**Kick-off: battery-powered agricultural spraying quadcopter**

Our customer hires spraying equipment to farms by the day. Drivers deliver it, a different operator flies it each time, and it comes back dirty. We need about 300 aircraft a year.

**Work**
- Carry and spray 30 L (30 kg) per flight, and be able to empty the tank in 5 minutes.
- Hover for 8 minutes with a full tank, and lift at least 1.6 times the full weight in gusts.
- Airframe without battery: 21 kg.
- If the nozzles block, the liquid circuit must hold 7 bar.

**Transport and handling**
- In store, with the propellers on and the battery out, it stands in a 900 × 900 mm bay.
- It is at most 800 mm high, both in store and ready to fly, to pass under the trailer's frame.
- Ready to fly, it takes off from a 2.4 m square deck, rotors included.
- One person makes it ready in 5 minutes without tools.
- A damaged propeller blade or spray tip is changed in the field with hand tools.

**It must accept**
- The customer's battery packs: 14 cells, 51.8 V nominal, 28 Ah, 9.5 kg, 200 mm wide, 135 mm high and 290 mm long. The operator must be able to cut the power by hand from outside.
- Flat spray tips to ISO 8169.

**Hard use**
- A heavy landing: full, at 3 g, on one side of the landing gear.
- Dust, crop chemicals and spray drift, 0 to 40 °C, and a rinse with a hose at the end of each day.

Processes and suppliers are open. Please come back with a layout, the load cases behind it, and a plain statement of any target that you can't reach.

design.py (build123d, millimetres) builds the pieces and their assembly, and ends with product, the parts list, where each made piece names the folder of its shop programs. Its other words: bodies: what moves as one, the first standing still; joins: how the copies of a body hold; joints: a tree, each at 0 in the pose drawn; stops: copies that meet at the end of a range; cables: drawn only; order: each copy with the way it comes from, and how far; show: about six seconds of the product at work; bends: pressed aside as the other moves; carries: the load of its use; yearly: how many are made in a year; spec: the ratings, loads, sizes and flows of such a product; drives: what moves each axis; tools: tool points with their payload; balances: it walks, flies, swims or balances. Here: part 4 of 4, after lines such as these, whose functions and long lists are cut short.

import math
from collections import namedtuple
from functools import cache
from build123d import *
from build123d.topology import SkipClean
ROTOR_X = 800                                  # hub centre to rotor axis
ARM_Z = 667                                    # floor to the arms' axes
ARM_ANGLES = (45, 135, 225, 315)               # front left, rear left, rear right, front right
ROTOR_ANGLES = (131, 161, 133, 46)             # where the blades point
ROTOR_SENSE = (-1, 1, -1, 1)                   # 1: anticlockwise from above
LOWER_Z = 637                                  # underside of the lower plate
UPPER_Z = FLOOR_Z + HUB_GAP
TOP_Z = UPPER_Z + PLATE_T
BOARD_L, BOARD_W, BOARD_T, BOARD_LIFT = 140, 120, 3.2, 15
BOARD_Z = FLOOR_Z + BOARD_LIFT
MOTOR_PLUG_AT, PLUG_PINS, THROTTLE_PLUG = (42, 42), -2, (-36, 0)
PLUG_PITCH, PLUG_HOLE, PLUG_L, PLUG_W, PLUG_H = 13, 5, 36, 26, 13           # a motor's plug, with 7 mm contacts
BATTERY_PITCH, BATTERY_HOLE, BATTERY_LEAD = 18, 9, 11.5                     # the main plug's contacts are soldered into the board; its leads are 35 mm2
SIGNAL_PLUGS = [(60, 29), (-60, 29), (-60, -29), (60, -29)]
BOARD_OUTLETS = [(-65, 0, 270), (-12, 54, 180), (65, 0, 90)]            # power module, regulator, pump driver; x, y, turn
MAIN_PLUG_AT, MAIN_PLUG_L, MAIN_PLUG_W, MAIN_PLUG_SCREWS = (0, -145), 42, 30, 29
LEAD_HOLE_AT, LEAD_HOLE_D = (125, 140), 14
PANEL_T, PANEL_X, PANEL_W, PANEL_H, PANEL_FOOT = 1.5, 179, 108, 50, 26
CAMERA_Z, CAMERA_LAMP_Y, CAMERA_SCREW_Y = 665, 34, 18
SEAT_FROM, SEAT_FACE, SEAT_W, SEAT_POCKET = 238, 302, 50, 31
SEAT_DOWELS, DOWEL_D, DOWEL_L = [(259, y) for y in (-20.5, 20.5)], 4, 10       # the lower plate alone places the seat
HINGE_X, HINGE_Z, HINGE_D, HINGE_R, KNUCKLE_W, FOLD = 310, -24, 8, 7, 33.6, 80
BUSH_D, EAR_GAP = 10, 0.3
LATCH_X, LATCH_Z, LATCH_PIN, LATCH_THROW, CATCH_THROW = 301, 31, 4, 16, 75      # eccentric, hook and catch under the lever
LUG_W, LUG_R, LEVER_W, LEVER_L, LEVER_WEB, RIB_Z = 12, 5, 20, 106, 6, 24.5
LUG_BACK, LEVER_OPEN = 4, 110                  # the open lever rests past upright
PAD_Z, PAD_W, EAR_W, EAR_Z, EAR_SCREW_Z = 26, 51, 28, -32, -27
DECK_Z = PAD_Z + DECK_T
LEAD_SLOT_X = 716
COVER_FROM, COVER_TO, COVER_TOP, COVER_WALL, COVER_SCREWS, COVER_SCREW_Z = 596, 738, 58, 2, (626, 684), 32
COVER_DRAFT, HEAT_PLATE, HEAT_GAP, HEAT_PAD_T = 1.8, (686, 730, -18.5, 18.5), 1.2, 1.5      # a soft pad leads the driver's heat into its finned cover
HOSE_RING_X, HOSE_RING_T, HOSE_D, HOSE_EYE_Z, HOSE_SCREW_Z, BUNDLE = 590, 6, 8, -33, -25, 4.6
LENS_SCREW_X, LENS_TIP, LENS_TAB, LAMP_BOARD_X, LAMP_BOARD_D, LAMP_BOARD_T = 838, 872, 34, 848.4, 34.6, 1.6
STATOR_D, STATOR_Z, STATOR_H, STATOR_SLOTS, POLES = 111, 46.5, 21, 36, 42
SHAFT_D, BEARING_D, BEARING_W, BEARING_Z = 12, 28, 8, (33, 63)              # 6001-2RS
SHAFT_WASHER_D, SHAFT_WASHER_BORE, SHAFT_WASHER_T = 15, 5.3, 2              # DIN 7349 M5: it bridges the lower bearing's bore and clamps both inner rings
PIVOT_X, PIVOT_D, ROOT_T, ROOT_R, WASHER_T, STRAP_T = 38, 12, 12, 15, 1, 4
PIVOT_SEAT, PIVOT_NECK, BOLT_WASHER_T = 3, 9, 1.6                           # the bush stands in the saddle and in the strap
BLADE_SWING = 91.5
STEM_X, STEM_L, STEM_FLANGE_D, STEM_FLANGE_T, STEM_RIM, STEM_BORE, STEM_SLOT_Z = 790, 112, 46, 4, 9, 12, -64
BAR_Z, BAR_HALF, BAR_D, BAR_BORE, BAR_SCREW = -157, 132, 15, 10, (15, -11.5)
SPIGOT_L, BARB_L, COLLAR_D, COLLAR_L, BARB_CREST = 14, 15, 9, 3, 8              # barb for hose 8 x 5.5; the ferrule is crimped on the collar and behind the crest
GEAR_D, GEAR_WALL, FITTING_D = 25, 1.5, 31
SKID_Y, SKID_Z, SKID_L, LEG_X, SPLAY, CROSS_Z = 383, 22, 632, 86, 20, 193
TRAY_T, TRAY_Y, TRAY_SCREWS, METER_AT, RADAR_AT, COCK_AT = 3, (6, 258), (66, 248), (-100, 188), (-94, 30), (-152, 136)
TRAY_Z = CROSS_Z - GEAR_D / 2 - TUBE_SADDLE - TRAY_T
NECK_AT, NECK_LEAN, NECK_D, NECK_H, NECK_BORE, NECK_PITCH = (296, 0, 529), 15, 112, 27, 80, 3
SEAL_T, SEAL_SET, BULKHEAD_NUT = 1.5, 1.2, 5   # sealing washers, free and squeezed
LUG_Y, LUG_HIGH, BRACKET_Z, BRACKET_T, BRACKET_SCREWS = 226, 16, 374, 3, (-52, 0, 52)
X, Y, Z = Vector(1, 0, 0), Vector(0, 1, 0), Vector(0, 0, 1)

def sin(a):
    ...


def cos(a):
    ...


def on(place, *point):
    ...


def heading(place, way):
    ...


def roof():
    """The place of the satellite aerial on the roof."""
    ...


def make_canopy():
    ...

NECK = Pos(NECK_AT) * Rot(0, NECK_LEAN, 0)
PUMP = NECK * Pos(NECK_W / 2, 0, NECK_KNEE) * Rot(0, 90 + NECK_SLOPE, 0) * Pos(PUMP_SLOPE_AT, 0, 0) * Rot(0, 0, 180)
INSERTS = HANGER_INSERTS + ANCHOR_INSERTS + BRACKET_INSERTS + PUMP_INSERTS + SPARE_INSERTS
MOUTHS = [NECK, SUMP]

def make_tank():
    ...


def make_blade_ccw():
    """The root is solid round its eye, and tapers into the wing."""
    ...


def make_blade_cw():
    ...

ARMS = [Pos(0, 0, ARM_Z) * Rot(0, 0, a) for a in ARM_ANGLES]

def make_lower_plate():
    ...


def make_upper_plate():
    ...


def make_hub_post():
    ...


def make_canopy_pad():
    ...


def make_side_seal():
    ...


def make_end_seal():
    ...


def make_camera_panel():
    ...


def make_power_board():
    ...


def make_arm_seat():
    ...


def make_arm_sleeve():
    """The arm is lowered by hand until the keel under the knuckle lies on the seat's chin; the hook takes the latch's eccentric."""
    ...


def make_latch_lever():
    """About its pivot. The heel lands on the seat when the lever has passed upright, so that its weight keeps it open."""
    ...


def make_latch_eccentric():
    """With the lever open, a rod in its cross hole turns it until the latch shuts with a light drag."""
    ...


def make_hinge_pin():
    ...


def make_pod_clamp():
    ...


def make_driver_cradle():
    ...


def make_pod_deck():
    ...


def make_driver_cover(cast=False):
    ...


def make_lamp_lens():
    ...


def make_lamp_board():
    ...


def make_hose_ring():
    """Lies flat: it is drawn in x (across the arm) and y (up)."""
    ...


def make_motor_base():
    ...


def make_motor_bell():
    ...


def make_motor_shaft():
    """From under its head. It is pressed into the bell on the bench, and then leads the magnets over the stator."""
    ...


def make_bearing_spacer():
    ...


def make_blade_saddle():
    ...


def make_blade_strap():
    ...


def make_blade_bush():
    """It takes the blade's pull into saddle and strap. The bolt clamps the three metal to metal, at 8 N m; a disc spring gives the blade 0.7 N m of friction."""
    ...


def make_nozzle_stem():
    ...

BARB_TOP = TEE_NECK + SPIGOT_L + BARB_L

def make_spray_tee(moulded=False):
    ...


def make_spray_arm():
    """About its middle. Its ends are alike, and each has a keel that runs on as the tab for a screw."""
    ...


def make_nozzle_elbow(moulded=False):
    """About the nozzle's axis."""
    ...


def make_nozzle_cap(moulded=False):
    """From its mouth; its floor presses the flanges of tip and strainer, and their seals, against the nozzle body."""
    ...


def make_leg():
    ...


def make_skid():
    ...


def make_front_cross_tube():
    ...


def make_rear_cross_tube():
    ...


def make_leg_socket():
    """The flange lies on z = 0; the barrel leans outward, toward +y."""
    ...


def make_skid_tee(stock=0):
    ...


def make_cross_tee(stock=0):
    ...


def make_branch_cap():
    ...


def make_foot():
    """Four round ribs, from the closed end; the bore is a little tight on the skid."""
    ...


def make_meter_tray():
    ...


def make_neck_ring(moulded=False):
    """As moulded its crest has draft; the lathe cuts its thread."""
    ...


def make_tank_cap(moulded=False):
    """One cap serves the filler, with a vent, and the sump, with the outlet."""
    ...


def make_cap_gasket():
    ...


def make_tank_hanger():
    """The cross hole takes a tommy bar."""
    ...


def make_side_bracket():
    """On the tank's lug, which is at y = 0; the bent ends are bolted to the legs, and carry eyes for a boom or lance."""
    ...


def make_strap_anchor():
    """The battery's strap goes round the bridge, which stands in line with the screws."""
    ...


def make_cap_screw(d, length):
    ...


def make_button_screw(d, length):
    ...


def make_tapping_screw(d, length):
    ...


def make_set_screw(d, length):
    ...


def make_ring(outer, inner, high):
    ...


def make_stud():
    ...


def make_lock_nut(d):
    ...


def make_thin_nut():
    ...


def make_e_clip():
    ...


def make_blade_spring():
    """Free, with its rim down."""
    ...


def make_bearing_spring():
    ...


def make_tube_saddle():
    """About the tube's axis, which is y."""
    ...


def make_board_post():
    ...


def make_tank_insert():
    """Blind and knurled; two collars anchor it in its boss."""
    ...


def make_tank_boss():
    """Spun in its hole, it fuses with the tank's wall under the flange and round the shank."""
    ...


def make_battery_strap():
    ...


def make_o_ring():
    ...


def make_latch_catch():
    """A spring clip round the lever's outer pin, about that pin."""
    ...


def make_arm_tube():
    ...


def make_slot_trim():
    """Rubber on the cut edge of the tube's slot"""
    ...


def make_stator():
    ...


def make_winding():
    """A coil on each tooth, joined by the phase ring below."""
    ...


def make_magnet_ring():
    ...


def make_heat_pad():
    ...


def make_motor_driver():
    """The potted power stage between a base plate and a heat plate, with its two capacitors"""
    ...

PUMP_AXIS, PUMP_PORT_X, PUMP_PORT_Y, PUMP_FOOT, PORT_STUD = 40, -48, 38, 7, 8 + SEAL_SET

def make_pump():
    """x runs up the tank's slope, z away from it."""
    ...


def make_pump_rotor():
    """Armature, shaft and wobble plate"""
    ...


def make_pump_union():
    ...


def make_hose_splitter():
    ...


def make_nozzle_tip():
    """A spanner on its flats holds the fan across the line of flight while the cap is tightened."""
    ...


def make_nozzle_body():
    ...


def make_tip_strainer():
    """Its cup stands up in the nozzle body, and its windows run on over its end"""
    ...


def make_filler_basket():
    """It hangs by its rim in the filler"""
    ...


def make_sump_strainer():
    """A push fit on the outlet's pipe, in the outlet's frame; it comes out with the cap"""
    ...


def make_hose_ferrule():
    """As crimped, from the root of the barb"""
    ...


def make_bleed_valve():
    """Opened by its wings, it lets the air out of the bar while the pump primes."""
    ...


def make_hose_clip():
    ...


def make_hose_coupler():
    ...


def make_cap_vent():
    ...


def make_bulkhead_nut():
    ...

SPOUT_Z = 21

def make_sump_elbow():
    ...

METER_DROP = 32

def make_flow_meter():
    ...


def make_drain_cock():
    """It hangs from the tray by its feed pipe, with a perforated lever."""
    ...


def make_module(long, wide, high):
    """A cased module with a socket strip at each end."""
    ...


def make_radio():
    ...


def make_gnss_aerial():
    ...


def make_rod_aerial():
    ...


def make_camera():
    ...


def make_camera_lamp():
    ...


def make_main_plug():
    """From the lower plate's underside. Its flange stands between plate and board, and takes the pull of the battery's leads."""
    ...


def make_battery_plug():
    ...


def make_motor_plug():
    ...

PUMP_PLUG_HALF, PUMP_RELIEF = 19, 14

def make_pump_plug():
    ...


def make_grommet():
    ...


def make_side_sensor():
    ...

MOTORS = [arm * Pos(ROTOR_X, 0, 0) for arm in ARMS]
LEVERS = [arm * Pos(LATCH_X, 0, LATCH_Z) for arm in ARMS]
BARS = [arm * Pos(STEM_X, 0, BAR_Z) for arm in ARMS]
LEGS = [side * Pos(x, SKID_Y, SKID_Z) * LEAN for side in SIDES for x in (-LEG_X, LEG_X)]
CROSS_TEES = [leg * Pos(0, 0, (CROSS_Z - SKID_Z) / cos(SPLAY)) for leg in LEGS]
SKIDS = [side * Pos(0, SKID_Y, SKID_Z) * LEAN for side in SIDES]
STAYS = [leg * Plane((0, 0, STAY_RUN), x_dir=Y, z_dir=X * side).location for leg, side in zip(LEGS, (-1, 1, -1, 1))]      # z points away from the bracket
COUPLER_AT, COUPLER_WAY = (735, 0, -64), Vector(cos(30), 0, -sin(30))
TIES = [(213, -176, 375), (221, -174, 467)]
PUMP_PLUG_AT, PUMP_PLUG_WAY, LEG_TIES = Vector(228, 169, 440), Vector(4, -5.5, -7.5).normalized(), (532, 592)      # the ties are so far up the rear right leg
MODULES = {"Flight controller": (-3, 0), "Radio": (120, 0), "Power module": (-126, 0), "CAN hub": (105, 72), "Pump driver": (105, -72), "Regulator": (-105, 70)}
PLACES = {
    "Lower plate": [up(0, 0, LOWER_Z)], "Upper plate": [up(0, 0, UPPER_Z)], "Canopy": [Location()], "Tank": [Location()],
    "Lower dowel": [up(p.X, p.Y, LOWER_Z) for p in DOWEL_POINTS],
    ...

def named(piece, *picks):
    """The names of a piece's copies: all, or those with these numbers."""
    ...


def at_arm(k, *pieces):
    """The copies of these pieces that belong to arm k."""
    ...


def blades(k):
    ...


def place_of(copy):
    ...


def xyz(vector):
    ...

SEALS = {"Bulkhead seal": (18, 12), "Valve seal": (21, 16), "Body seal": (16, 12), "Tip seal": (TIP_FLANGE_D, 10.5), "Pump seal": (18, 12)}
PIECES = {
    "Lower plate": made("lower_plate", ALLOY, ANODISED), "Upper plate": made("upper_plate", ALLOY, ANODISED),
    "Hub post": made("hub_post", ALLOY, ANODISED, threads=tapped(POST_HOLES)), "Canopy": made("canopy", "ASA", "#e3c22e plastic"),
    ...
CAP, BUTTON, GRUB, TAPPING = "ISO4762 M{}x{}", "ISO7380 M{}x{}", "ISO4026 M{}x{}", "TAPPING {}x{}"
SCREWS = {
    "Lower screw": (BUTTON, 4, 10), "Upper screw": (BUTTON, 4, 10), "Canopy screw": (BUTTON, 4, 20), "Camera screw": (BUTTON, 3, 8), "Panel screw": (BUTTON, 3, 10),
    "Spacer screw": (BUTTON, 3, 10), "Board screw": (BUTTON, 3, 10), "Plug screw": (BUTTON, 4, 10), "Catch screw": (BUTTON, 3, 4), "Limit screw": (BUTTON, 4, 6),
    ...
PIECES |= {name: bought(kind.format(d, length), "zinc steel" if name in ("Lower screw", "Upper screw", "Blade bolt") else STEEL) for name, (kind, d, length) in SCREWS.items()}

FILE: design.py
def screw(name):
    kind, d, length = SCREWS[name]
    return {CAP: make_cap_screw, BUTTON: make_button_screw, GRUB: make_set_screw, TAPPING: make_tapping_screw}[kind](d, length)


# ================================================================ bodies, joints and joins
CORNERS = ("front left", "rear left", "rear right", "front right")
BODIES, JOINTS, STOPS, JOINS, DRIVES, FOLDED = {"frame": []}, [], [], [], [], []
for k, (corner, arm) in enumerate(zip(CORNERS, ARMS)):
    one = lambda piece: at_arm(k, piece)[0]
    across = xyz(heading(arm, Y))
    BODIES[f"{corner} arm"] = at_arm(k, "Arm sleeve", "Arm tube", "Hinge bush", "Latch catch", "Catch screw", "Limit screw", "Slot trim", "Sleeve screw", "Pod clamp", "Driver cradle",
                                     "Motor driver", "Driver cover", "Lamp lens", "Pod deck", "Pod screw", "Driver screw", "Cover screw", "Lamp board", "Lens screw", "Hose ring",
                                     "Ring screw", "Motor base", "Stator", "Winding", "Motor screw", "Bearing outer", "Bearing spring", "Nozzle stem", "Stem screw", "Hose clip",
                                     "Spray tee", "Bleed valve", "Spray arm", "Nozzle elbow", "Arm seal", "Bar screw", "Bar nut", "Nozzle body", "Nozzle tip", "Nozzle cap",
                                     "Valve seal", "Body seal", "Tip seal", "Hose coupler", "Pod pin", "Deck screw", "Heat pad", "Heat screw", "Hose ferrule", "Tip strainer")
    BODIES[f"{corner} lever"] = at_arm(k, "Latch lever", "Latch pivot", "Latch eccentric", "Latch screw", "Latch nut", "Catch pin")
    BODIES[f"{corner} rotor"] = at_arm(k, "Bearing inner", "Bearing spacer", "Motor shaft", "Motor bell", "Magnet ring", "Shaft washer", "Shaft screw", "Blade saddle", "Saddle screw",
                                       "Blade strap", "Blade bush", "Blade washer", "Blade spring", "Bolt washer", "Blade bolt", "Blade nut")
    stowed = {f"{corner} spin": (ARM_ANGLES[k] + 90 - ROTOR_ANGLES[k]) % 360, f"{corner} blade a": 86, f"{corner} blade b": -86, f"{corner} latch": LEVER_OPEN}
    FOLDED.append(stowed)
    JOINTS += [{"name": f"{corner} latch", "type": "hinge", "on": "frame", "moves": f"{corner} lever", "at": xyz(LEVERS[k].position), "axis": xyz(heading(arm, -Y)), "range": [0, LEVER_OPEN],
                "holds_by": [one("Latch catch"), one("Catch pin")]},
               {"name": f"{corner} fold", "type": "hinge", "on": "frame", "moves": f"{corner} arm", "at": xyz(on(arm, HINGE_X, 0, HINGE_Z)), "axis": across, "range": [0, FOLD],
                "after": stowed, "holds_by": [one("Latch eccentric"), one("Arm sleeve")]},
               {"name": f"{corner} spin", "type": "hinge", "on": f"{corner} arm", "moves": f"{corner} rotor", "at": xyz(on(MOTORS[k], 0, 0, STATOR_Z)), "axis": [0, 0, 1]}]
    STOPS += [{"joint": f"{corner} latch", "at": 0, "between": [one("Latch lever"), one("Arm sleeve")]},
              {"joint": f"{corner} latch", "at": LEVER_OPEN, "between": [one("Latch lever"), one("Arm seat")]},
              *[{"joint": f"{corner} fold", "at": end, "between": [one("Arm sleeve"), one("Arm seat")]} for end in (0, FOLD)]]
    for n, (letter, blade) in enumerate(zip("ab", blades(k))):
        name = f"{corner} blade {letter}"
        BODIES[name] = [blade]
        JOINTS.append({"name": name, "type": "hinge", "on": f"{corner} rotor", "moves": name, "at": xyz(place_of(blade).position), "axis": [0, 0, 1],
                       "range": [-BLADE_SWING, BLADE_SWING], "holds_by": [at_arm(k, "Blade washer")[2 * n + 1], blade]})
        STOPS += [{"joint": name, "at": end, "between": [blade, one("Blade saddle")]} for end in (-BLADE_SWING, BLADE_SWING)]
    # Direct drive: 0.11 N m per ampere, 17 kg of thrust at 8 N m and 29 kg at 13 N m, 3600 rpm.
    DRIVES.append({"joint": f"{corner} spin", "by": [one("Stator"), one("Magnet ring")], "rated": 8, "peak": 13, "speed": 21600})
    JOINS += [[one("Arm tube"), one(piece), "clamp"] for piece in ("Arm sleeve", "Driver cradle", "Pod clamp", "Hose ring")]
    JOINS += [[one(piece), one("Latch lever"), "press"] for piece in ("Latch pivot", "Catch pin")]
    JOINS += [[dowel, one("Arm seat"), "press"] for dowel in at_arm(k, "Lower dowel")]
    JOINS += [[one(a), one(b), how] for a, b, how in (("Hinge bush", "Arm sleeve", "press"), ("Bearing outer", "Motor base", "press"), ("Stator", "Motor base", "glue"),
                                                      ("Magnet ring", "Motor bell", "glue"), ("Motor bell", "Motor shaft", "press"), ("Lamp board", "Lamp lens", "glue"),
                                                      ("Slot trim", "Arm tube", "glue"), ("Hose clip", "Nozzle stem", "clamp"), ("Hose ferrule", "Spray tee", "crimp"),
                                                      ("Heat pad", "Motor driver", "glue"))]
    JOINS.append([one("Spray tee"), one("Nozzle stem"), "press"])      # a push fit that the hose clip then squeezes through the stem's slits
    JOINS += [[one("Leg"), one(piece), "clamp"] for piece in ("Leg socket", "Cross tee", "Skid tee")]
    JOINS += [[one(half), "Front cross tube-1" if CROSS_TEES[k].position.X > 0 else "Rear cross tube-1", "clamp"] for half in ("Cross tee", "Branch cap")]
    JOINS += [[one("Foot"), f"Skid-{k // 2 + 1}", "press"],
              [one("Motor plug"), "Power board-1", "solder"], [one("Canopy pad"), f"Hub post-{k + 1}", "glue"]]
JOINS += [[name, "Tank-1", "weld"] for name in named("Tank boss")]         # by spinning
JOINS += [[name, "Lower plate-1", "glue"] for name in named("Side seal") + named("End seal")]
JOINS.append(["Main plug-1", "Power board-1", "solder"])
JOINS += [["Battery strap-1", anchor, "tie"] for anchor in named("Strap anchor")]
JOINS += [["Filler basket-1", "Neck ring-1", "rests"], ["Sump strainer-1", "Sump elbow-1", "press"]]
JOINS += [[name, "Tank-1", "weld"] for name in named("Neck ring")]
JOINS += [[gasket, cap, "press"] for gasket, cap in zip(named("Cap gasket"), named("Tank cap"))]
JOINS += [[f"{name}-1", "Upper plate-1", "glue"] for name in MODULES]
JOINS += [["Satellite aerial-1", "Canopy-1", "glue"], ["Terrain radar-1", "Meter tray-1", "glue"], ["Side sensor-1", "Side bracket-2", "glue"]]
BODIES |= {"pump rotor": ["Pump rotor-1"], "filler cap": ["Tank cap-1", "Cap gasket-1", "Cap vent-1", "Bulkhead seal-1", "Bulkhead nut-1"]}
JOINTS += [{"name": "pump", "type": "hinge", "on": "frame", "moves": "pump rotor", "at": xyz(on(PUMP, 0, 0, PUMP_AXIS)), "axis": xyz(heading(PUMP, X))},
           {"name": "filler cap", "type": "screw", "on": "frame", "moves": "filler cap", "at": list(NECK_AT), "axis": xyz(heading(NECK, Z)), "pitch": NECK_PITCH,
            "range": [0, 3300], "comes_out": True}]
DRIVES.append({"joint": "pump", "by": ["Pump-1", "Pump rotor-1"], "rated": 0.25, "peak": 0.6, "speed": 18000})


# ================================================================ cables and hoses
def cable(d, finish, *points):
    """Points are (x, y, z, direction) on the frame, or ready-made."""
    return {"d": d, "finish": finish, "through": [p if isinstance(p[0], str) else ["frame", xyz(Vector(p[:3])), xyz(Vector(p[3]).normalized())] for p in points]}


def along_arm(k, x, y, z, way=X):
    return [f"{CORNERS[k]} arm" if x > SEAT_FACE else "frame", xyz(on(ARMS[k], x, y, z)), xyz(heading(ARMS[k], Vector(way).normalized()))]


RED, DARK, GREY, HOSE = "#b02020 rubber", "black rubber", "#77797c rubber", "#e4e8e0 plastic"
BOARD_TOP = BOARD_Z + BOARD_T
PLUG_END, PLUG_LEVEL = math.hypot(*MOTOR_PLUG_AT) + PLUG_L - 6, BOARD_TOP + PLUG_H / 2 - ARM_Z
OUTLET, INLET = on(PLACES["Hose splitter"][0], 0, 0, 52), on(PLACES["Pump union"][0], 0, 0, 50)
HOSE_WAYS = [((1, 1), [(214, -150, 570, (-0.1, 0.4, 1)), (200, -70, 626, Y), (200, 110, 626, Y), (275, 250, 608, (1, 1, 0))]),
             ((-1, 1), [(196, -150, 570, (-0.4, 0.3, 1)), (186, -60, 616, Y), (186, 140, 616, Y), (110, 228, 610, (-1, 0.15, 0)), (-10, 238, 620, -X), (-220, 268, 598, (-1, 0.5, 0))]),
             ((-1, -1), [(196, -196, 545, (-0.5, -0.3, 1)), (110, -228, 608, (-1, -0.1, 0.3)), (-10, -238, 620, -X), (-220, -268, 598, (-1, -0.5, 0))]),
             ((1, -1), [(216, -176, 570, (-0.05, 0, 1)), (238, -215, 614, (1, -1.4, 0.1)), (285, -278, 610, (1, -1, 0))])]
SLACK = 68                                         # the loop in the hub gives the 41 mm that folding draws out
CABLES = []
for k in range(4):
    for d, finish, y, z in ((5, RED, -5, -3), (5, DARK, 5, -3), (3.5, GREY, 0, 5)):
        start = along_arm(k, PLUG_END, y, PLUG_LEVEL) if d == 5 else (*SIGNAL_PLUGS[k], BOARD_TOP + 1, Z)
        CABLES.append(cable(d, finish, start, along_arm(k, 165, y + SLACK * (-1) ** k, z), along_arm(k, 245, y, z), along_arm(k, 296, y, z), along_arm(k, 335, y, z),
                            along_arm(k, LEAD_SLOT_X - 30, y, z), along_arm(k, LEAD_SLOT_X - z - 3, y, DECK_Z, Z)))
    CABLES += [cable(6, finish, along_arm(k, HEAT_PLATE[1], y, DECK_Z + 3, (1, 0, -0.7)), along_arm(k, COVER_TO + 2.5, y, DECK_Z - 0.5), along_arm(k, ROTOR_X - 42, y, STATOR_Z - 3.5, (0.35, 0, 1)))
               for y, finish in ((-6.1, RED), (0, DARK), (6.1, "#c8a018 rubber"))]
    CABLES.append(cable(2.5, GREY, along_arm(k, LEAD_SLOT_X + 10, 0, DECK_Z, -Z), along_arm(k, LEAD_SLOT_X + 34, 0, 4), along_arm(k, LAMP_BOARD_X, 0, 0)))
    (dx, dy), way = HOSE_WAYS[k]
    CABLES.append(cable(HOSE_D, HOSE, (OUTLET.X + dx * 6, OUTLET.Y, OUTLET.Z + dy * 6, -Y), (OUTLET.X + dx * 6, OUTLET.Y - 14, OUTLET.Z + dy * 6, -Y),
                        *[(x + dx * BUNDLE, y + dy * BUNDLE, z, Z) for x, y, z in TIES], *way,
                        along_arm(k, 500, 0, -43, (1, 0, 0.14)), along_arm(k, HOSE_RING_X + HOSE_RING_T / 2, 0, HOSE_EYE_Z), along_arm(k, 660, 0, -39.5, (1, 0, -0.15)),
                        along_arm(k, *(Vector(COUPLER_AT) - COUPLER_WAY * 20), COUPLER_WAY), along_arm(k, *(Vector(COUPLER_AT) + COUPLER_WAY * 20), COUPLER_WAY),
                        along_arm(k, STEM_X - 8, 0, EAR_Z + STEM_SLOT_Z, (0.7, 0, -1)), along_arm(k, STEM_X, 0, BAR_Z + BARB_TOP, -Z), along_arm(k, STEM_X, 0, BAR_Z + BARB_TOP - BARB_L + COLLAR_L, -Z)))
TIE_R = BUNDLE + HOSE_D / 2 + 1.2
CABLES += [cable(2.4, DARK, *[(x + TIE_R * cos(a), y + TIE_R * sin(a), z, (-sin(a), cos(a), 0)) for a in range(0, 450, 90)], (x + TIE_R, y + 26, z, Y)) for x, y, z in TIES]
LEG_TIE_R = GEAR_D / 2 + 1.3
CABLES += [cable(2.4, DARK, *[(*on(LEGS[1], LEG_TIE_R * cos(a), LEG_TIE_R * sin(a), run), heading(LEGS[1], (-sin(a), cos(a), 0))) for a in range(0, 405, 45)]) for run in LEG_TIES]
SPOUT, METER = on(PLACES["Sump elbow"][0], 0, -24, SPOUT_Z), Vector(*METER_AT, TRAY_Z - METER_DROP)
PLUG_Y = MAIN_PLUG_AT[1]
CABLES += [cable(BATTERY_LEAD, DARK, (4, PLUG_Y + y, LOWER_Z - 68, -Z), (-36, PLUG_Y + y, 529, -X), (-60, PLUG_Y + y, 536, (-1, 0, 0.6))) for y in (-6, 6)]
LEG_LINE = [(LEAD_HOLE_AT[0], LEAD_HOLE_AT[1], LOWER_Z + 12, -Z), (LEAD_HOLE_AT[0], LEAD_HOLE_AT[1], LOWER_Z - 8, -Z), (108, 182, 560, (0, sin(SPLAY), -cos(SPLAY)))]


def beside(points, dx, dy):
    return [(x + dx, y + dy, z, way) for x, y, z, way in points]


def pump_lead(run):
    return (*(PUMP_PLUG_AT + PUMP_PLUG_WAY * run), PUMP_PLUG_WAY)


MODULE_Z = TOP_Z + 8
CABLES += [
    cable(12, HOSE, (*SPOUT, Y), (SPOUT.X, SPOUT.Y + 20, SPOUT.Z, Y), (METER.X, METER.Y - 48, METER.Z, Y), (METER.X, METER.Y - 28, METER.Z, Y)),
    cable(12, HOSE, (METER.X + 18, METER.Y, METER.Z, X), (METER.X + 40, METER.Y, METER.Z, X), (40, 184, 205, (1, 0, 0.8)), (122, 184, 256, (1, 0, 0.4)),
          (INLET.X, INLET.Y + 30, INLET.Z, -Y), (*INLET, -Y)),
    cable(6, HOSE, (METER.X - 8, METER.Y, METER.Z, -X), (METER.X - 20, METER.Y, METER.Z, -X), (-150, METER.Y, 180, Z), (-152, 162, 216, -Y), (*COCK_AT, TRAY_Z + 12, -Z), (*COCK_AT, TRAY_Z + 2, -Z)),
    # pump, side sensor, flow meter and radar, through the grommet and down the front left leg
    cable(5, DARK, (131, -72, MODULE_Z, X), (158, -96, MODULE_Z + 3, -Y), (138, -124, UPPER_Z + 2, (-0.8, -0.3, -0.7)), (118, -104, 668, (0.1, 1, -0.3)), (128, 100, 672, Y), *beside(LEG_LINE, 3, 0),
          pump_lead(-PUMP_PLUG_HALF - PUMP_RELIEF)),
    *[cable(7.5, DARK, pump_lead(run), pump_lead(run + PUMP_RELIEF)) for run in (-PUMP_PLUG_HALF - PUMP_RELIEF, PUMP_PLUG_HALF)],      # bend reliefs
    cable(5, DARK, pump_lead(PUMP_PLUG_HALF + PUMP_RELIEF), (268, 104, 394, (0.3, -1, -0.25)),
          (*on(PUMP, 112, -6, PUMP_AXIS - 8), heading(PUMP, (-0.4, 1, 0))), (*on(PUMP, 74, 40, PUMP_AXIS - 4), heading(PUMP, -X)), (*on(PUMP, 48, 18, PUMP_AXIS), heading(PUMP, (-1, -0.8, 0)))),
    cable(3, DARK, (138, 66, MODULE_Z, X), (159, 92, MODULE_Z, Y), (126, 122, UPPER_Z - 2, -Z), *beside(LEG_LINE, -2, -3), (108, 222, 462, (0, 0.4, -1)), (88, 260, 428, (-1, 0.2, -0.4)), (30, 250, BRACKET_Z + 13, -Z)),
    cable(3, DARK, (138, 78, MODULE_Z, X), (152, 96, MODULE_Z, Y), (121, 132, UPPER_Z - 2, -Z), *beside(LEG_LINE, -2.5, 2.5), (110, 262, 340, (-0.1, 0.2, -1)), (-20, 250, 230, (-1, 0, -0.7)),
          (METER.X + 40, METER.Y + 38, METER.Z, (-1, 0, -0.4)), (METER.X + 9, METER.Y + 38, METER.Z - 4, -X)),
    cable(3, DARK, (METER.X + 9, METER.Y + 28, METER.Z, X), (-56, METER.Y, 166, -Y), (-56, 148, 168, -Y), (-62, RADAR_AT[1] + 60, 172, -Y), (-60, RADAR_AT[1] + 14, 169, -Y), (RADAR_AT[0] + 23, RADAR_AT[1], TRAY_Z - 7, -X)),
    # from the power board to the converters, and between the modules
    cable(4, RED, (*BOARD_OUTLETS[0][:2], BOARD_TOP + 1, Z), (-80, 0, UPPER_Z - 8, Z), (-97, 0, MODULE_Z, -X)),
    cable(4, RED, (*BOARD_OUTLETS[1][:2], BOARD_TOP + 1, Z), (-44, 66, UPPER_Z - 4, (-1, 0.3, 1.2)), (-77, 70, MODULE_Z, -X)),
    cable(4, RED, (*BOARD_OUTLETS[2][:2], BOARD_TOP + 1, Z), (66, -18, UPPER_Z + 2, (0, -0.6, 1)), (62, -52, MODULE_Z + 8, -Y), (79, -72, MODULE_Z, X)),
    cable(3, GREY, (-97, 8, MODULE_Z, X), (-42, 8, MODULE_Z, X)),
    cable(3, GREY, (36, -8, MODULE_Z, X), (89, -8, MODULE_Z, X)),
    cable(3, RED, (72, 60, MODULE_Z, -X), (54, 36, MODULE_Z + 5, -Y), (89, 2, MODULE_Z, X)),
    cable(3, GREY, (36, 10, MODULE_Z, X), (54, 40, MODULE_Z, Y), (72, 66, MODULE_Z, X)),
    cable(3, GREY, (36, -14, MODULE_Z + 3, X), (56, -40, MODULE_Z + 3, -Y), (79, -66, MODULE_Z + 3, X)),
    cable(3, RED, (-77, 77, MODULE_Z + 1, X), (72, 80, MODULE_Z, X)),
    cable(4, GREY, (-42, -8, MODULE_Z, -X), (-70, -14, UPPER_Z - 4, -Z), (*THROTTLE_PLUG, BOARD_TOP + 1, -Z)),
    cable(3, DARK, (*on(roof(), 0, 0, -6), heading(roof(), -Z)), (0, -35, 730, (-0.7, -1, 0)), (-20, -85, 722, (0.3, -1, -0.1)), (35, -95, 722, X),
          (66, -40, 726, Y), (58, -6, 716, (-0.5, 1, -0.7)), (36, 2, MODULE_Z + 2, -X)),
    cable(3, DARK, (89, 8, MODULE_Z, -X), (70, 8, UPPER_Z - 6, -Z), (120, 0, CAMERA_Z, X), (PANEL_X, 0, CAMERA_Z, X)),
    *[cable(2.5, DARK, (89, side * 15, MODULE_Z, -X), (66, side * 22, UPPER_Z - 6, -Z), (30, side * 90, 682, (-1, side, 0)), (-70, side * 150, 684, (-1, side * 0.4, 0)),
            (*on(aerial, -8, 0, 0), heading(aerial, X))) for side, aerial in zip((-1, 1), PLACES["Rod aerial"])],
]


# ================================================================ order of assembly
def first(*copies):
    return {"put": list(copies)}


def put(copies, way, travel):
    return {"put": [copies] if isinstance(copies, str) else copies, "from": xyz(way), "travel": travel}


def fit(copies, travel=32, way=Z):
    """Screws and the like, each from its own +z; those that come the same way share a step."""
    steps = {}
    for copy in copies:
        steps.setdefault(tuple(xyz(heading(place_of(copy), way))), []).append(copy)
    return [put(together, coming, travel) for coming, together in steps.items()]


def group(name, steps, way, travel):
    return [{"group": name, "steps": steps}, put(f"@{name}", way, travel)]

def arm_steps(k):
    corner, own = CORNERS[k], lambda *pieces: at_arm(k, *pieces)
    out, across = heading(ARMS[k], X), heading(ARMS[k], Y)
    (outer_low, outer_high), (inner_low, inner_high) = own("Bearing outer"), own("Bearing inner")
    rotor = [first(*own("Motor bell")), put(own("Motor shaft"), Z, 53), put(own("Magnet ring"), -Z, 8)]
    motor = [first(*own("Motor base")), put([outer_low, inner_low], -Z, 16), put(own("Bearing spacer"), Z, 32), put(own("Bearing spring"), Z, 14), put([outer_high, inner_high], Z, 12),
             put(own("Stator", "Winding"), Z, 42), *group(f"{corner} bell", rotor, Z, 42), *fit(own("Shaft washer"), 7), *fit(own("Shaft screw"), 18)]
    rings, seals = own("Arm seal"), own("Tip seal")
    bar = [first(*own("Spray tee")), *fit(own("Hose ferrule"), 18), *fit(rings[0::2], 20), *fit(own("Spray arm"), 22, Y), *fit(rings[1::2], 10, -Z), *fit(own("Nozzle elbow"), 22, Y),
           *fit(own("Bar screw"), 16), *fit(own("Bar nut"), 10), *fit(own("Valve seal", "Body seal"), 4), *fit(own("Bleed valve"), 12), *fit(own("Nozzle body"), 10),
           *fit(seals[0::2], 4), *fit(own("Tip strainer"), 12), *fit(seals[1::2], 4), *fit(own("Nozzle tip"), 6), *fit(own("Nozzle cap"), 30)]
    arm = [first(*own("Arm tube")), put(own("Hose ring"), out, 245), *fit(own("Ring screw"), 16), put(own("Driver cradle"), out, 215), put(own("Pod clamp"), out, 90),
           *fit(own("Pod pin"), 10), *fit(own("Pod screw")),
           *group(f"{corner} sleeve", [first(*own("Arm sleeve")), put(own("Hinge bush"), across, 36), put(own("Latch catch"), Z, 6), *fit(own("Catch screw"), 10)], -out, 66),
           *fit(own("Limit screw"), 10), *fit(own("Sleeve screw")), put(own("Slot trim"), Z, 10),
           *group(f"{corner} lamp", [first(*own("Lamp lens")), put(own("Lamp board"), -out, 26)], out, 26), *fit(own("Lens screw"), 10),
           put(own("Pod deck"), Z, 16), *fit(own("Deck screw"), 14), put(own("Motor driver"), Z, 12), *fit(own("Driver screw")), put(own("Heat pad"), Z, 4),
           put(own("Driver cover"), Z, 36), *fit(own("Cover screw", "Heat screw"), 10),
           *group(f"{corner} motor", motor, Z, 10), *fit(own("Motor screw"), 18),
           put(own("Nozzle stem"), -Z, 10), *fit(own("Stem screw"), 14), put(own("Hose clip"), -Z, 14), *group(f"{corner} bar", bar, -Z, 32),
           *fit(own("Hose coupler"), 20, -X)]
    lever = [first(*own("Latch lever")), *fit(own("Catch pin"), 24), put(own("Latch eccentric"), -Z, 12), *fit(own("Latch screw"), 30), *fit(own("Latch nut"), 10)]
    return [*group(f"{corner} arm", arm, out, 24), *fit(own("Hinge pin"), 58, -Z), *fit(own("Hinge clip"), 12, -X), *group(f"{corner} lever", lever, Z, 16), *fit(own("Latch pivot"), 24)]


def propeller_steps(k):
    washers = at_arm(k, "Blade washer")
    steps = [first(*at_arm(k, "Blade saddle")), put(at_arm(k, "Blade bush"), Z, 6), put(washers[0::2], Z, 20), put(blades(k), Z, 20), put(washers[1::2], Z, 7),
             put(at_arm(k, "Blade spring"), Z, 6), put(at_arm(k, "Blade strap"), Z, 5), *fit(at_arm(k, "Bolt washer"), 4), *fit(at_arm(k, "Blade bolt"), 38), *fit(at_arm(k, "Blade nut"), 16)]
    return [*group(f"{CORNERS[k]} propeller", steps, Z, 14), *fit(at_arm(k, "Saddle screw"), 48)]


def skid_steps(n):
    tees, along = named("Skid tee", 2 * n + 1, 2 * n + 2), heading(SKIDS[n], X)
    steps = [first(f"Skid-{n + 1}"), put(tees[0], -along, 252), put(tees[1], along, 252), *fit(named("Skid screw", 2 * n + 1, 2 * n + 2), 14), *fit(named("Foot", 2 * n + 1, 2 * n + 2), 44, -Z)]
    return group(f"skid {n + 1}", steps, heading(SKIDS[n], -Z), 48)


def cap_steps(n, name, fitting, *more):
    steps = [first(f"Tank cap-{n}"), *fit([f"Cap gasket-{n}"], 32, -Z), *fit([f"Bulkhead seal-{n}"], 4), *fit([fitting], 30), *fit([f"Bulkhead nut-{n}"], 32), *more]
    return group(name, steps, heading(MOUTHS[n - 1], Z), 60)


TANK_STEPS = [first("Tank-1"), *[put([welded, insert], heading(at, Z), 20) for welded, insert, at in zip(named("Tank boss"), named("Tank insert"), INSERTS)],
              *fit(named("Neck ring"), 14), *fit(["Filler basket-1"], 52),
              *cap_steps(1, "filler cap", "Cap vent-1"), *cap_steps(2, "sump cap", "Sump elbow-1", *fit(["Sump strainer-1"], 30, -Z)),
              *fit(named("Hanger stud"), 18), *fit(named("Tank hanger"), 44), *fit(named("Strap anchor"), 6), *fit(named("Anchor screw"), 20),
              {"put": ["Battery strap-1"], "in_place": "threaded"},
              *fit(named("Side bracket"), 8, Y), *fit(named("Bracket screw"), 20), put("Side sensor-1", Y, 30),
              put(["Pump-1", "Pump rotor-1"], heading(PUMP, Z), 20), *fit(named("Pump screw"), 70), *fit(named("Pump seal"), 4), *fit(["Pump union-1", "Hose splitter-1"], 14)]


def seat_steps(k):
    return group(f"{CORNERS[k]} seat", [first(*at_arm(k, "Arm seat")), put(at_arm(k, "Lower dowel"), -Z, 10)], Z, 20)


ORDER = [first("Lower plate-1"), *[step for k in range(4) for step in seat_steps(k)], put(named("Hub post"), Z, 10), *fit(named("Lower screw"), 14), put("Grommet-1", Z, 8),
         put(named("Board post"), Z, 6), *fit(named("Spacer screw"), 12),
         *group("power board", [first("Power board-1"), put(named("Motor plug"), Z, 6), put("Main plug-1", -Z, 8)], Z, 76),
         *fit(named("Plug screw"), 14), *fit(named("Board screw"), 10),
         *group("camera", [first("Camera panel-1"), put(["Camera-1", *named("Camera lamp")], X, 8), *fit(named("Camera screw"), 12)], Z, 10),
         *fit(named("Panel screw"), 14), *fit(named("Panel nut"), 10), put(named("Leg socket"), -Z, 10), *fit(named("Socket screw"), 12),
         *group("tank", TANK_STEPS, -Z, 20), *fit(named("Hanger screw"), 16),
         *fit(named("Leg", 1, 2), 40, -Z), *fit(named("Cross tee", 1, 2), 230, -Z), put(["Front cross tube-1", "Rear cross tube-1"], Y, 40),
         *fit(named("Branch cap", 1, 2), 30, X), *fit(named("Branch screw", 1, 2, 3, 4), 24), put(named("Cross tee", 3, 4), Y, 44), *fit(named("Leg", 3, 4), 650, -Z),
         *fit(named("Branch cap", 3, 4), 30, X), *fit(named("Branch screw", 5, 6, 7, 8), 24), *fit(named("Leg screw"), 120),
         *[{"put": [nut], "path": [xyz(heading(place_of(nut), Z) * 42), [0, math.copysign(150, place_of(nut).position.Y), 0]]} for nut in named("Leg nut")],
         *[{"put": [saddle], "path": [xyz(heading(leg, Z) * 25), xyz(heading(stay, -Z) * 8), [0, math.copysign(150, leg.position.Y), 0]]}
           for saddle, leg, stay in zip(named("Leg saddle")[0::2], LEGS, STAYS)],
         *fit(named("Leg saddle")[1::2], 8), *fit(named("Stay screw"), 44), *fit(named("Stay nut"), 9),
         *fit(named("Cross tee screw"), 22), *fit(named("Cross tee nut"), 10),
         *skid_steps(0), *skid_steps(1), *fit(named("Skid clamp screw"), 24),
         *fit(named("Tube saddle"), 6),
         *group("meter tray", [first("Meter tray-1"), put("Flow meter-1", -Z, 8), *fit(named("Meter screw"), 12), put("Terrain radar-1", -Z, 8), put("Drain cock-1", -Z, 14),
                               *fit(["Cock nut-1"], 10)], -Z, 14), *fit(named("Tray screw"), 44), *fit(named("Tray nut"), 9),
         *[step for k in range(4) for step in arm_steps(k)],
         put("Upper plate-1", Z, 20), *fit(named("Upper screw"), 14), put([f"{name}-1" for name in MODULES], Z, 10), *fit(named("Rod aerial"), 12, X),
         *fit(named("Canopy pad"), 6), put(named("Side seal") + named("End seal"), Z, 4), put("Battery plug-1", -X, 200), put("Pump plug-1", X, 60),
         *group("canopy", [first("Canopy-1"), *fit(["Satellite aerial-1"], 10)], Z, 90), *fit(named("Canopy washer"), 4), *fit(named("Canopy screw"), 24),
         *[step for k in range(4) for step in propeller_steps(k)]]


def all_arms(joint, value):
    return {f"{corner} {joint}": value for corner in CORNERS}


def spun(turns):
    return {f"{corner} spin": stowed[f"{corner} spin"] + 360 * turns * sense for corner, stowed, sense in zip(CORNERS, FOLDED, ROTOR_SENSE)}


product = {
    "name": "30 L spraying quadcopter", "yearly": 300, "pieces": PIECES, "bodies": BODIES, "joins": JOINS, "joints": JOINTS, "stops": STOPS, "drives": DRIVES,
    "bends": [[catch, pin] for catch, pin in zip(named("Latch catch"), named("Catch pin"))],
    "tools": [{"on": "Tank-1", "at": [0, 0, 380], "payload_kg": 30}], "balances": True,
    # 48 V, 2.5 A: the pump driver, fed from the board, to the pump down the front left leg.
    # 12 V, 2 A: the regulator, through the CAN hub, to radio and fan, camera and lamps, and terrain radar (looped through the flow meter's lead).
    # 5 V, 1.5 A: the power module to the flight controller, and from there to the satellite aerial and, by the CAN hub, to side sensor and flow meter.
    # Liquid: filler basket, sump strainer, flow meter and pump by 12 mm hose; then four 8 mm hoses to the spray bars and the tips' strainers.
    #   The meter's tapping leads to the drain cock, and its falling count tells that the tank is empty.
    "cables": CABLES, "order": ORDER,
    "show": [{"light": True, "seconds": 0.3}, {"move": spun(5) | {"pump": 2880}, "seconds": 3, "steady": True},
             {"move": all_arms("blade a", 86) | all_arms("blade b", -86) | all_arms("latch", LEVER_OPEN), "seconds": 1.2}, {"move": all_arms("fold", FOLD), "seconds": 1.5}],
    "carries": [{"on": ["Tank-1"], "newtons": 390}],
    "spec": {"grams": 21000, "size": [None, None, 800], "volts": 52,
             "flows": [{"of": "water", "bar": 7, "in": xyz(on(BARS[0], 0, 0, BARB_TOP - 2)), "out": xyz(on(PLACES["Nozzle tip"][0], 0, 0, 8.3)), "bore": 1}],
             "loads": [{"on": name, "newtons": 285, "way": [0, 0, 1]} for name in named("Motor base", 1)]},
}

if __name__ == "__main__":
    assembly = Compound(children=[
        PLACES["Lower plate"][0] * make_lower_plate(),  # Lower plate-1
        PLACES["Upper plate"][0] * make_upper_plate(),  # Upper plate-1
        PLACES["Canopy"][0] * make_canopy(),  # Canopy-1
        PLACES["Tank"][0] * make_tank(),  # Tank-1
        *[at * make_hub_post() for at in PLACES["Hub post"]],  # Hub post
        *[at * screw("Lower screw") for at in PLACES["Lower screw"]],  # Lower screw
        *[at * screw("Upper screw") for at in PLACES["Upper screw"]],  # Upper screw
        *[at * make_ring(DOWEL_D, 0, DOWEL_L) for at in PLACES["Lower dowel"]],  # Lower dowel
        *[at * make_side_seal() for at in PLACES["Side seal"]],  # Side seal
        *[at * make_end_seal() for at in PLACES["End seal"]],  # End seal
        *[at * make_canopy_pad() for at in PLACES["Canopy pad"]],  # Canopy pad
        *[at * make_ring(12, 4.3, 1) for at in PLACES["Canopy washer"]],  # Canopy washer
        *[at * screw("Canopy screw") for at in PLACES["Canopy screw"]],  # Canopy screw
        PLACES["Satellite aerial"][0] * make_gnss_aerial(),  # Satellite aerial-1
        *[at * make_rod_aerial() for at in PLACES["Rod aerial"]],  # Rod aerial
        PLACES["Camera panel"][0] * make_camera_panel(),  # Camera panel-1
        PLACES["Camera"][0] * make_camera(),  # Camera-1
        *[at * make_camera_lamp() for at in PLACES["Camera lamp"]],  # Camera lamp
        *[at * screw("Camera screw") for at in PLACES["Camera screw"]],  # Camera screw
        *[at * screw("Panel screw") for at in PLACES["Panel screw"]],  # Panel screw
        *[at * make_lock_nut(3) for at in PLACES["Panel nut"]],  # Panel nut
        PLACES["Power board"][0] * make_power_board(),  # Power board-1
        *[at * make_motor_plug() for at in PLACES["Motor plug"]],  # Motor plug
        *[at * make_board_post() for at in PLACES["Board post"]],  # Board post
        *[at * screw("Spacer screw") for at in PLACES["Spacer screw"]],  # Spacer screw
        *[at * screw("Board screw") for at in PLACES["Board screw"]],  # Board screw
        PLACES["Main plug"][0] * make_main_plug(),  # Main plug-1
        *[at * screw("Plug screw") for at in PLACES["Plug screw"]],  # Plug screw
        PLACES["Battery plug"][0] * make_battery_plug(),  # Battery plug-1
        PLACES["Pump plug"][0] * make_pump_plug(),  # Pump plug-1
        PLACES["Grommet"][0] * make_grommet(),  # Grommet-1
        PLACES["Flight controller"][0] * make_module(72, 48, 18),  # Flight controller-1
        PLACES["Radio"][0] * make_radio(),  # Radio-1
        PLACES["Power module"][0] * make_module(52, 34, 15),  # Power module-1
        PLACES["CAN hub"][0] * make_module(60, 44, 15),  # CAN hub-1
        PLACES["Pump driver"][0] * make_module(47, 34, 24),  # Pump driver-1
        PLACES["Regulator"][0] * make_module(50, 30, 14),  # Regulator-1
        *[at * make_arm_seat() for at in PLACES["Arm seat"]],  # Arm seat
        *[at * make_arm_sleeve() for at in PLACES["Arm sleeve"]],  # Arm sleeve
        *[at * make_arm_tube() for at in PLACES["Arm tube"]],  # Arm tube
        *[at * make_slot_trim() for at in PLACES["Slot trim"]],  # Slot trim
        *[at * make_latch_lever() for at in PLACES["Latch lever"]],  # Latch lever
        *[at * make_hinge_pin() for at in PLACES["Hinge pin"]],  # Hinge pin
        *[at * make_ring(BUSH_D, HINGE_D + 0.02, 30) for at in PLACES["Hinge bush"]],  # Hinge bush
        *[at * make_e_clip() for at in PLACES["Hinge clip"]],  # Hinge clip
        *[at * make_ring(LATCH_PIN, 0, LEVER_W) for at in PLACES["Latch pivot"]],  # Latch pivot
        *[at * make_latch_eccentric() for at in PLACES["Latch eccentric"]],  # Latch eccentric
        *[at * screw("Latch screw") for at in PLACES["Latch screw"]],  # Latch screw
        *[at * make_lock_nut(4) for at in PLACES["Latch nut"]],  # Latch nut
        *[at * make_ring(LATCH_PIN, 0, LEVER_W) for at in PLACES["Catch pin"]],  # Catch pin
        *[at * make_latch_catch() for at in PLACES["Latch catch"]],  # Latch catch
        *[at * screw("Catch screw") for at in PLACES["Catch screw"]],  # Catch screw
        *[at * screw("Limit screw") for at in PLACES["Limit screw"]],  # Limit screw
        *[at * screw("Sleeve screw") for at in PLACES["Sleeve screw"]],  # Sleeve screw
        *[at * make_pod_clamp() for at in PLACES["Pod clamp"]],  # Pod clamp
        *[at * make_driver_cradle() for at in PLACES["Driver cradle"]],  # Driver cradle
        *[at * make_motor_driver() for at in PLACES["Motor driver"]],  # Motor driver
        *[at * make_driver_cover() for at in PLACES["Driver cover"]],  # Driver cover
        *[at * make_lamp_lens() for at in PLACES["Lamp lens"]],  # Lamp lens
        *[at * make_pod_deck() for at in PLACES["Pod deck"]],  # Pod deck
        *[at * screw("Pod screw") for at in PLACES["Pod screw"]],  # Pod screw
        *[at * screw("Pod pin") for at in PLACES["Pod pin"]],  # Pod pin
        *[at * screw("Deck screw") for at in PLACES["Deck screw"]],  # Deck screw
        *[at * make_heat_pad() for at in PLACES["Heat pad"]],  # Heat pad
        *[at * screw("Driver screw") for at in PLACES["Driver screw"]],  # Driver screw
        *[at * screw("Cover screw") for at in PLACES["Cover screw"]],  # Cover screw
        *[at * screw("Heat screw") for at in PLACES["Heat screw"]],  # Heat screw
        *[at * make_lamp_board() for at in PLACES["Lamp board"]],  # Lamp board
        *[at * screw("Lens screw") for at in PLACES["Lens screw"]],  # Lens screw
        *[at * make_hose_ring() for at in PLACES["Hose ring"]],  # Hose ring
        *[at * screw("Ring screw") for at in PLACES["Ring screw"]],  # Ring screw
        *[at * make_motor_base() for at in PLACES["Motor base"]],  # Motor base
        *[at * make_stator() for at in PLACES["Stator"]],  # Stator
        *[at * make_winding() for at in PLACES["Winding"]],  # Winding
        *[at * screw("Motor screw") for at in PLACES["Motor screw"]],  # Motor screw
        *[at * make_ring(BEARING_D, 17.6, BEARING_W) for at in PLACES["Bearing outer"]],  # Bearing outer
        *[at * make_ring(17.1, SHAFT_D, BEARING_W) for at in PLACES["Bearing inner"]],  # Bearing inner
        *[at * make_bearing_spring() for at in PLACES["Bearing spring"]],  # Bearing spring
        *[at * make_bearing_spacer() for at in PLACES["Bearing spacer"]],  # Bearing spacer
        *[at * make_motor_shaft() for at in PLACES["Motor shaft"]],  # Motor shaft
        *[at * make_motor_bell() for at in PLACES["Motor bell"]],  # Motor bell
        *[at * make_magnet_ring() for at in PLACES["Magnet ring"]],  # Magnet ring
        *[at * make_ring(SHAFT_WASHER_D, SHAFT_WASHER_BORE, SHAFT_WASHER_T) for at in PLACES["Shaft washer"]],  # Shaft washer
        *[at * screw("Shaft screw") for at in PLACES["Shaft screw"]],  # Shaft screw
        *[at * make_blade_saddle() for at in PLACES["Blade saddle"]],  # Blade saddle
        *[at * screw("Saddle screw") for at in PLACES["Saddle screw"]],  # Saddle screw
        *[at * make_blade_strap() for at in PLACES["Blade strap"]],  # Blade strap
        *[at * make_blade_bush() for at in PLACES["Blade bush"]],  # Blade bush
        *[at * make_ring(28, PIVOT_D + 0.2, WASHER_T) for at in PLACES["Blade washer"]],  # Blade washer
        *[at * make_blade_spring() for at in PLACES["Blade spring"]],  # Blade spring
        *[at * make_ring(12, 6.4, BOLT_WASHER_T) for at in PLACES["Bolt washer"]],  # Bolt washer
        *[at * screw("Blade bolt") for at in PLACES["Blade bolt"]],  # Blade bolt
        *[at * make_lock_nut(6) for at in PLACES["Blade nut"]],  # Blade nut
        *[at * make_blade_cw() for at in PLACES["Clockwise blade"]],  # Clockwise blade
        *[at * make_blade_ccw() for at in PLACES["Anticlockwise blade"]],  # Anticlockwise blade
        *[at * make_nozzle_stem() for at in PLACES["Nozzle stem"]],  # Nozzle stem
        *[at * screw("Stem screw") for at in PLACES["Stem screw"]],  # Stem screw
        *[at * make_hose_clip() for at in PLACES["Hose clip"]],  # Hose clip
        *[at * make_spray_tee() for at in PLACES["Spray tee"]],  # Spray tee
        *[at * make_bleed_valve() for at in PLACES["Bleed valve"]],  # Bleed valve
        *[at * make_spray_arm() for at in PLACES["Spray arm"]],  # Spray arm
        *[at * make_nozzle_elbow() for at in PLACES["Nozzle elbow"]],  # Nozzle elbow
        *[at * make_o_ring() for at in PLACES["Arm seal"]],  # Arm seal
        *[at * screw("Bar screw") for at in PLACES["Bar screw"]],  # Bar screw
        *[at * make_lock_nut(3) for at in PLACES["Bar nut"]],  # Bar nut
        *[at * make_nozzle_body() for at in PLACES["Nozzle body"]],  # Nozzle body
        *[at * make_tip_strainer() for at in PLACES["Tip strainer"]],  # Tip strainer
        *[at * make_hose_ferrule() for at in PLACES["Hose ferrule"]],  # Hose ferrule
        *[at * make_nozzle_tip() for at in PLACES["Nozzle tip"]],  # Nozzle tip
        *[at * make_ring(*SEALS["Valve seal"], SEAL_T) for at in PLACES["Valve seal"]],  # Valve seal
        *[at * make_ring(*SEALS["Body seal"], SEAL_T) for at in PLACES["Body seal"]],  # Body seal
        *[at * make_ring(*SEALS["Tip seal"], SEAL_T) for at in PLACES["Tip seal"]],  # Tip seal
        *[at * make_nozzle_cap() for at in PLACES["Nozzle cap"]],  # Nozzle cap
        *[at * make_hose_coupler() for at in PLACES["Hose coupler"]],  # Hose coupler
        *[at * make_leg_socket() for at in PLACES["Leg socket"]],  # Leg socket
        *[at * screw("Socket screw") for at in PLACES["Socket screw"]],  # Socket screw
        *[at * screw("Leg screw") for at in PLACES["Leg screw"]],  # Leg screw
        *[at * make_lock_nut(4) for at in PLACES["Leg nut"]],  # Leg nut
        *[at * make_leg() for at in PLACES["Leg"]],  # Leg
        *[at * make_skid() for at in PLACES["Skid"]],  # Skid
        *[at * make_skid_tee() for at in PLACES["Skid tee"]],  # Skid tee
        *[at * make_cross_tee() for at in PLACES["Cross tee"]],  # Cross tee
        *[at * make_branch_cap() for at in PLACES["Branch cap"]],  # Branch cap
        *[at * screw("Skid clamp screw") for at in PLACES["Skid clamp screw"]],  # Skid clamp screw
        *[at * screw("Skid screw") for at in PLACES["Skid screw"]],  # Skid screw
        *[at * screw("Branch screw") for at in PLACES["Branch screw"]],  # Branch screw
        *[at * screw("Cross tee screw") for at in PLACES["Cross tee screw"]],  # Cross tee screw
        *[at * make_lock_nut(4) for at in PLACES["Cross tee nut"]],  # Cross tee nut
        PLACES["Front cross tube"][0] * make_front_cross_tube(),  # Front cross tube-1
        PLACES["Rear cross tube"][0] * make_rear_cross_tube(),  # Rear cross tube-1
        *[at * make_foot() for at in PLACES["Foot"]],  # Foot
        PLACES["Meter tray"][0] * make_meter_tray(),  # Meter tray-1
        *[at * screw("Tray screw") for at in PLACES["Tray screw"]],  # Tray screw
        PLACES["Flow meter"][0] * make_flow_meter(),  # Flow meter-1
        *[at * make_tube_saddle() for at in PLACES["Tube saddle"]],  # Tube saddle
        *[at * make_lock_nut(4) for at in PLACES["Tray nut"]],  # Tray nut
        *[at * screw("Meter screw") for at in PLACES["Meter screw"]],  # Meter screw
        PLACES["Terrain radar"][0] * make_module(40, 44, 14),  # Terrain radar-1
        PLACES["Drain cock"][0] * make_drain_cock(),  # Drain cock-1
        PLACES["Cock nut"][0] * make_thin_nut(),  # Cock nut-1
        *[at * make_tank_insert() for at in PLACES["Tank insert"]],  # Tank insert
        *[at * make_tank_boss() for at in PLACES["Tank boss"]],  # Tank boss
        PLACES["Filler basket"][0] * make_filler_basket(),  # Filler basket-1
        PLACES["Sump strainer"][0] * make_sump_strainer(),  # Sump strainer-1
        *[at * make_neck_ring() for at in PLACES["Neck ring"]],  # Neck ring
        *[at * make_tank_cap() for at in PLACES["Tank cap"]],  # Tank cap
        *[at * make_cap_gasket() for at in PLACES["Cap gasket"]],  # Cap gasket
        PLACES["Cap vent"][0] * make_cap_vent(),  # Cap vent-1
        PLACES["Sump elbow"][0] * make_sump_elbow(),  # Sump elbow-1
        *[at * make_ring(*SEALS["Bulkhead seal"], SEAL_T) for at in PLACES["Bulkhead seal"]],  # Bulkhead seal
        *[at * make_bulkhead_nut() for at in PLACES["Bulkhead nut"]],  # Bulkhead nut
        *[at * make_tank_hanger() for at in PLACES["Tank hanger"]],  # Tank hanger
        *[at * make_stud() for at in PLACES["Hanger stud"]],  # Hanger stud
        *[at * screw("Hanger screw") for at in PLACES["Hanger screw"]],  # Hanger screw
        *[at * make_side_bracket() for at in PLACES["Side bracket"]],  # Side bracket
        *[at * screw("Bracket screw") for at in PLACES["Bracket screw"]],  # Bracket screw
        *[at * make_strap_anchor() for at in PLACES["Strap anchor"]],  # Strap anchor
        *[at * screw("Anchor screw") for at in PLACES["Anchor screw"]],  # Anchor screw
        PLACES["Battery strap"][0] * make_battery_strap(),  # Battery strap-1
        *[at * make_tube_saddle() for at in PLACES["Leg saddle"]],  # Leg saddle
        *[at * screw("Stay screw") for at in PLACES["Stay screw"]],  # Stay screw
        *[at * make_lock_nut(4) for at in PLACES["Stay nut"]],  # Stay nut
        PLACES["Side sensor"][0] * make_side_sensor(),  # Side sensor-1
        PLACES["Pump"][0] * make_pump(),  # Pump-1
        PLACES["Pump rotor"][0] * make_pump_rotor(),  # Pump rotor-1
        *[at * screw("Pump screw") for at in PLACES["Pump screw"]],  # Pump screw
        *[at * make_ring(*SEALS["Pump seal"], SEAL_T) for at in PLACES["Pump seal"]],  # Pump seal
        PLACES["Pump union"][0] * make_pump_union(),  # Pump union-1
        PLACES["Hose splitter"][0] * make_hose_splitter(),  # Hose splitter-1
    ])
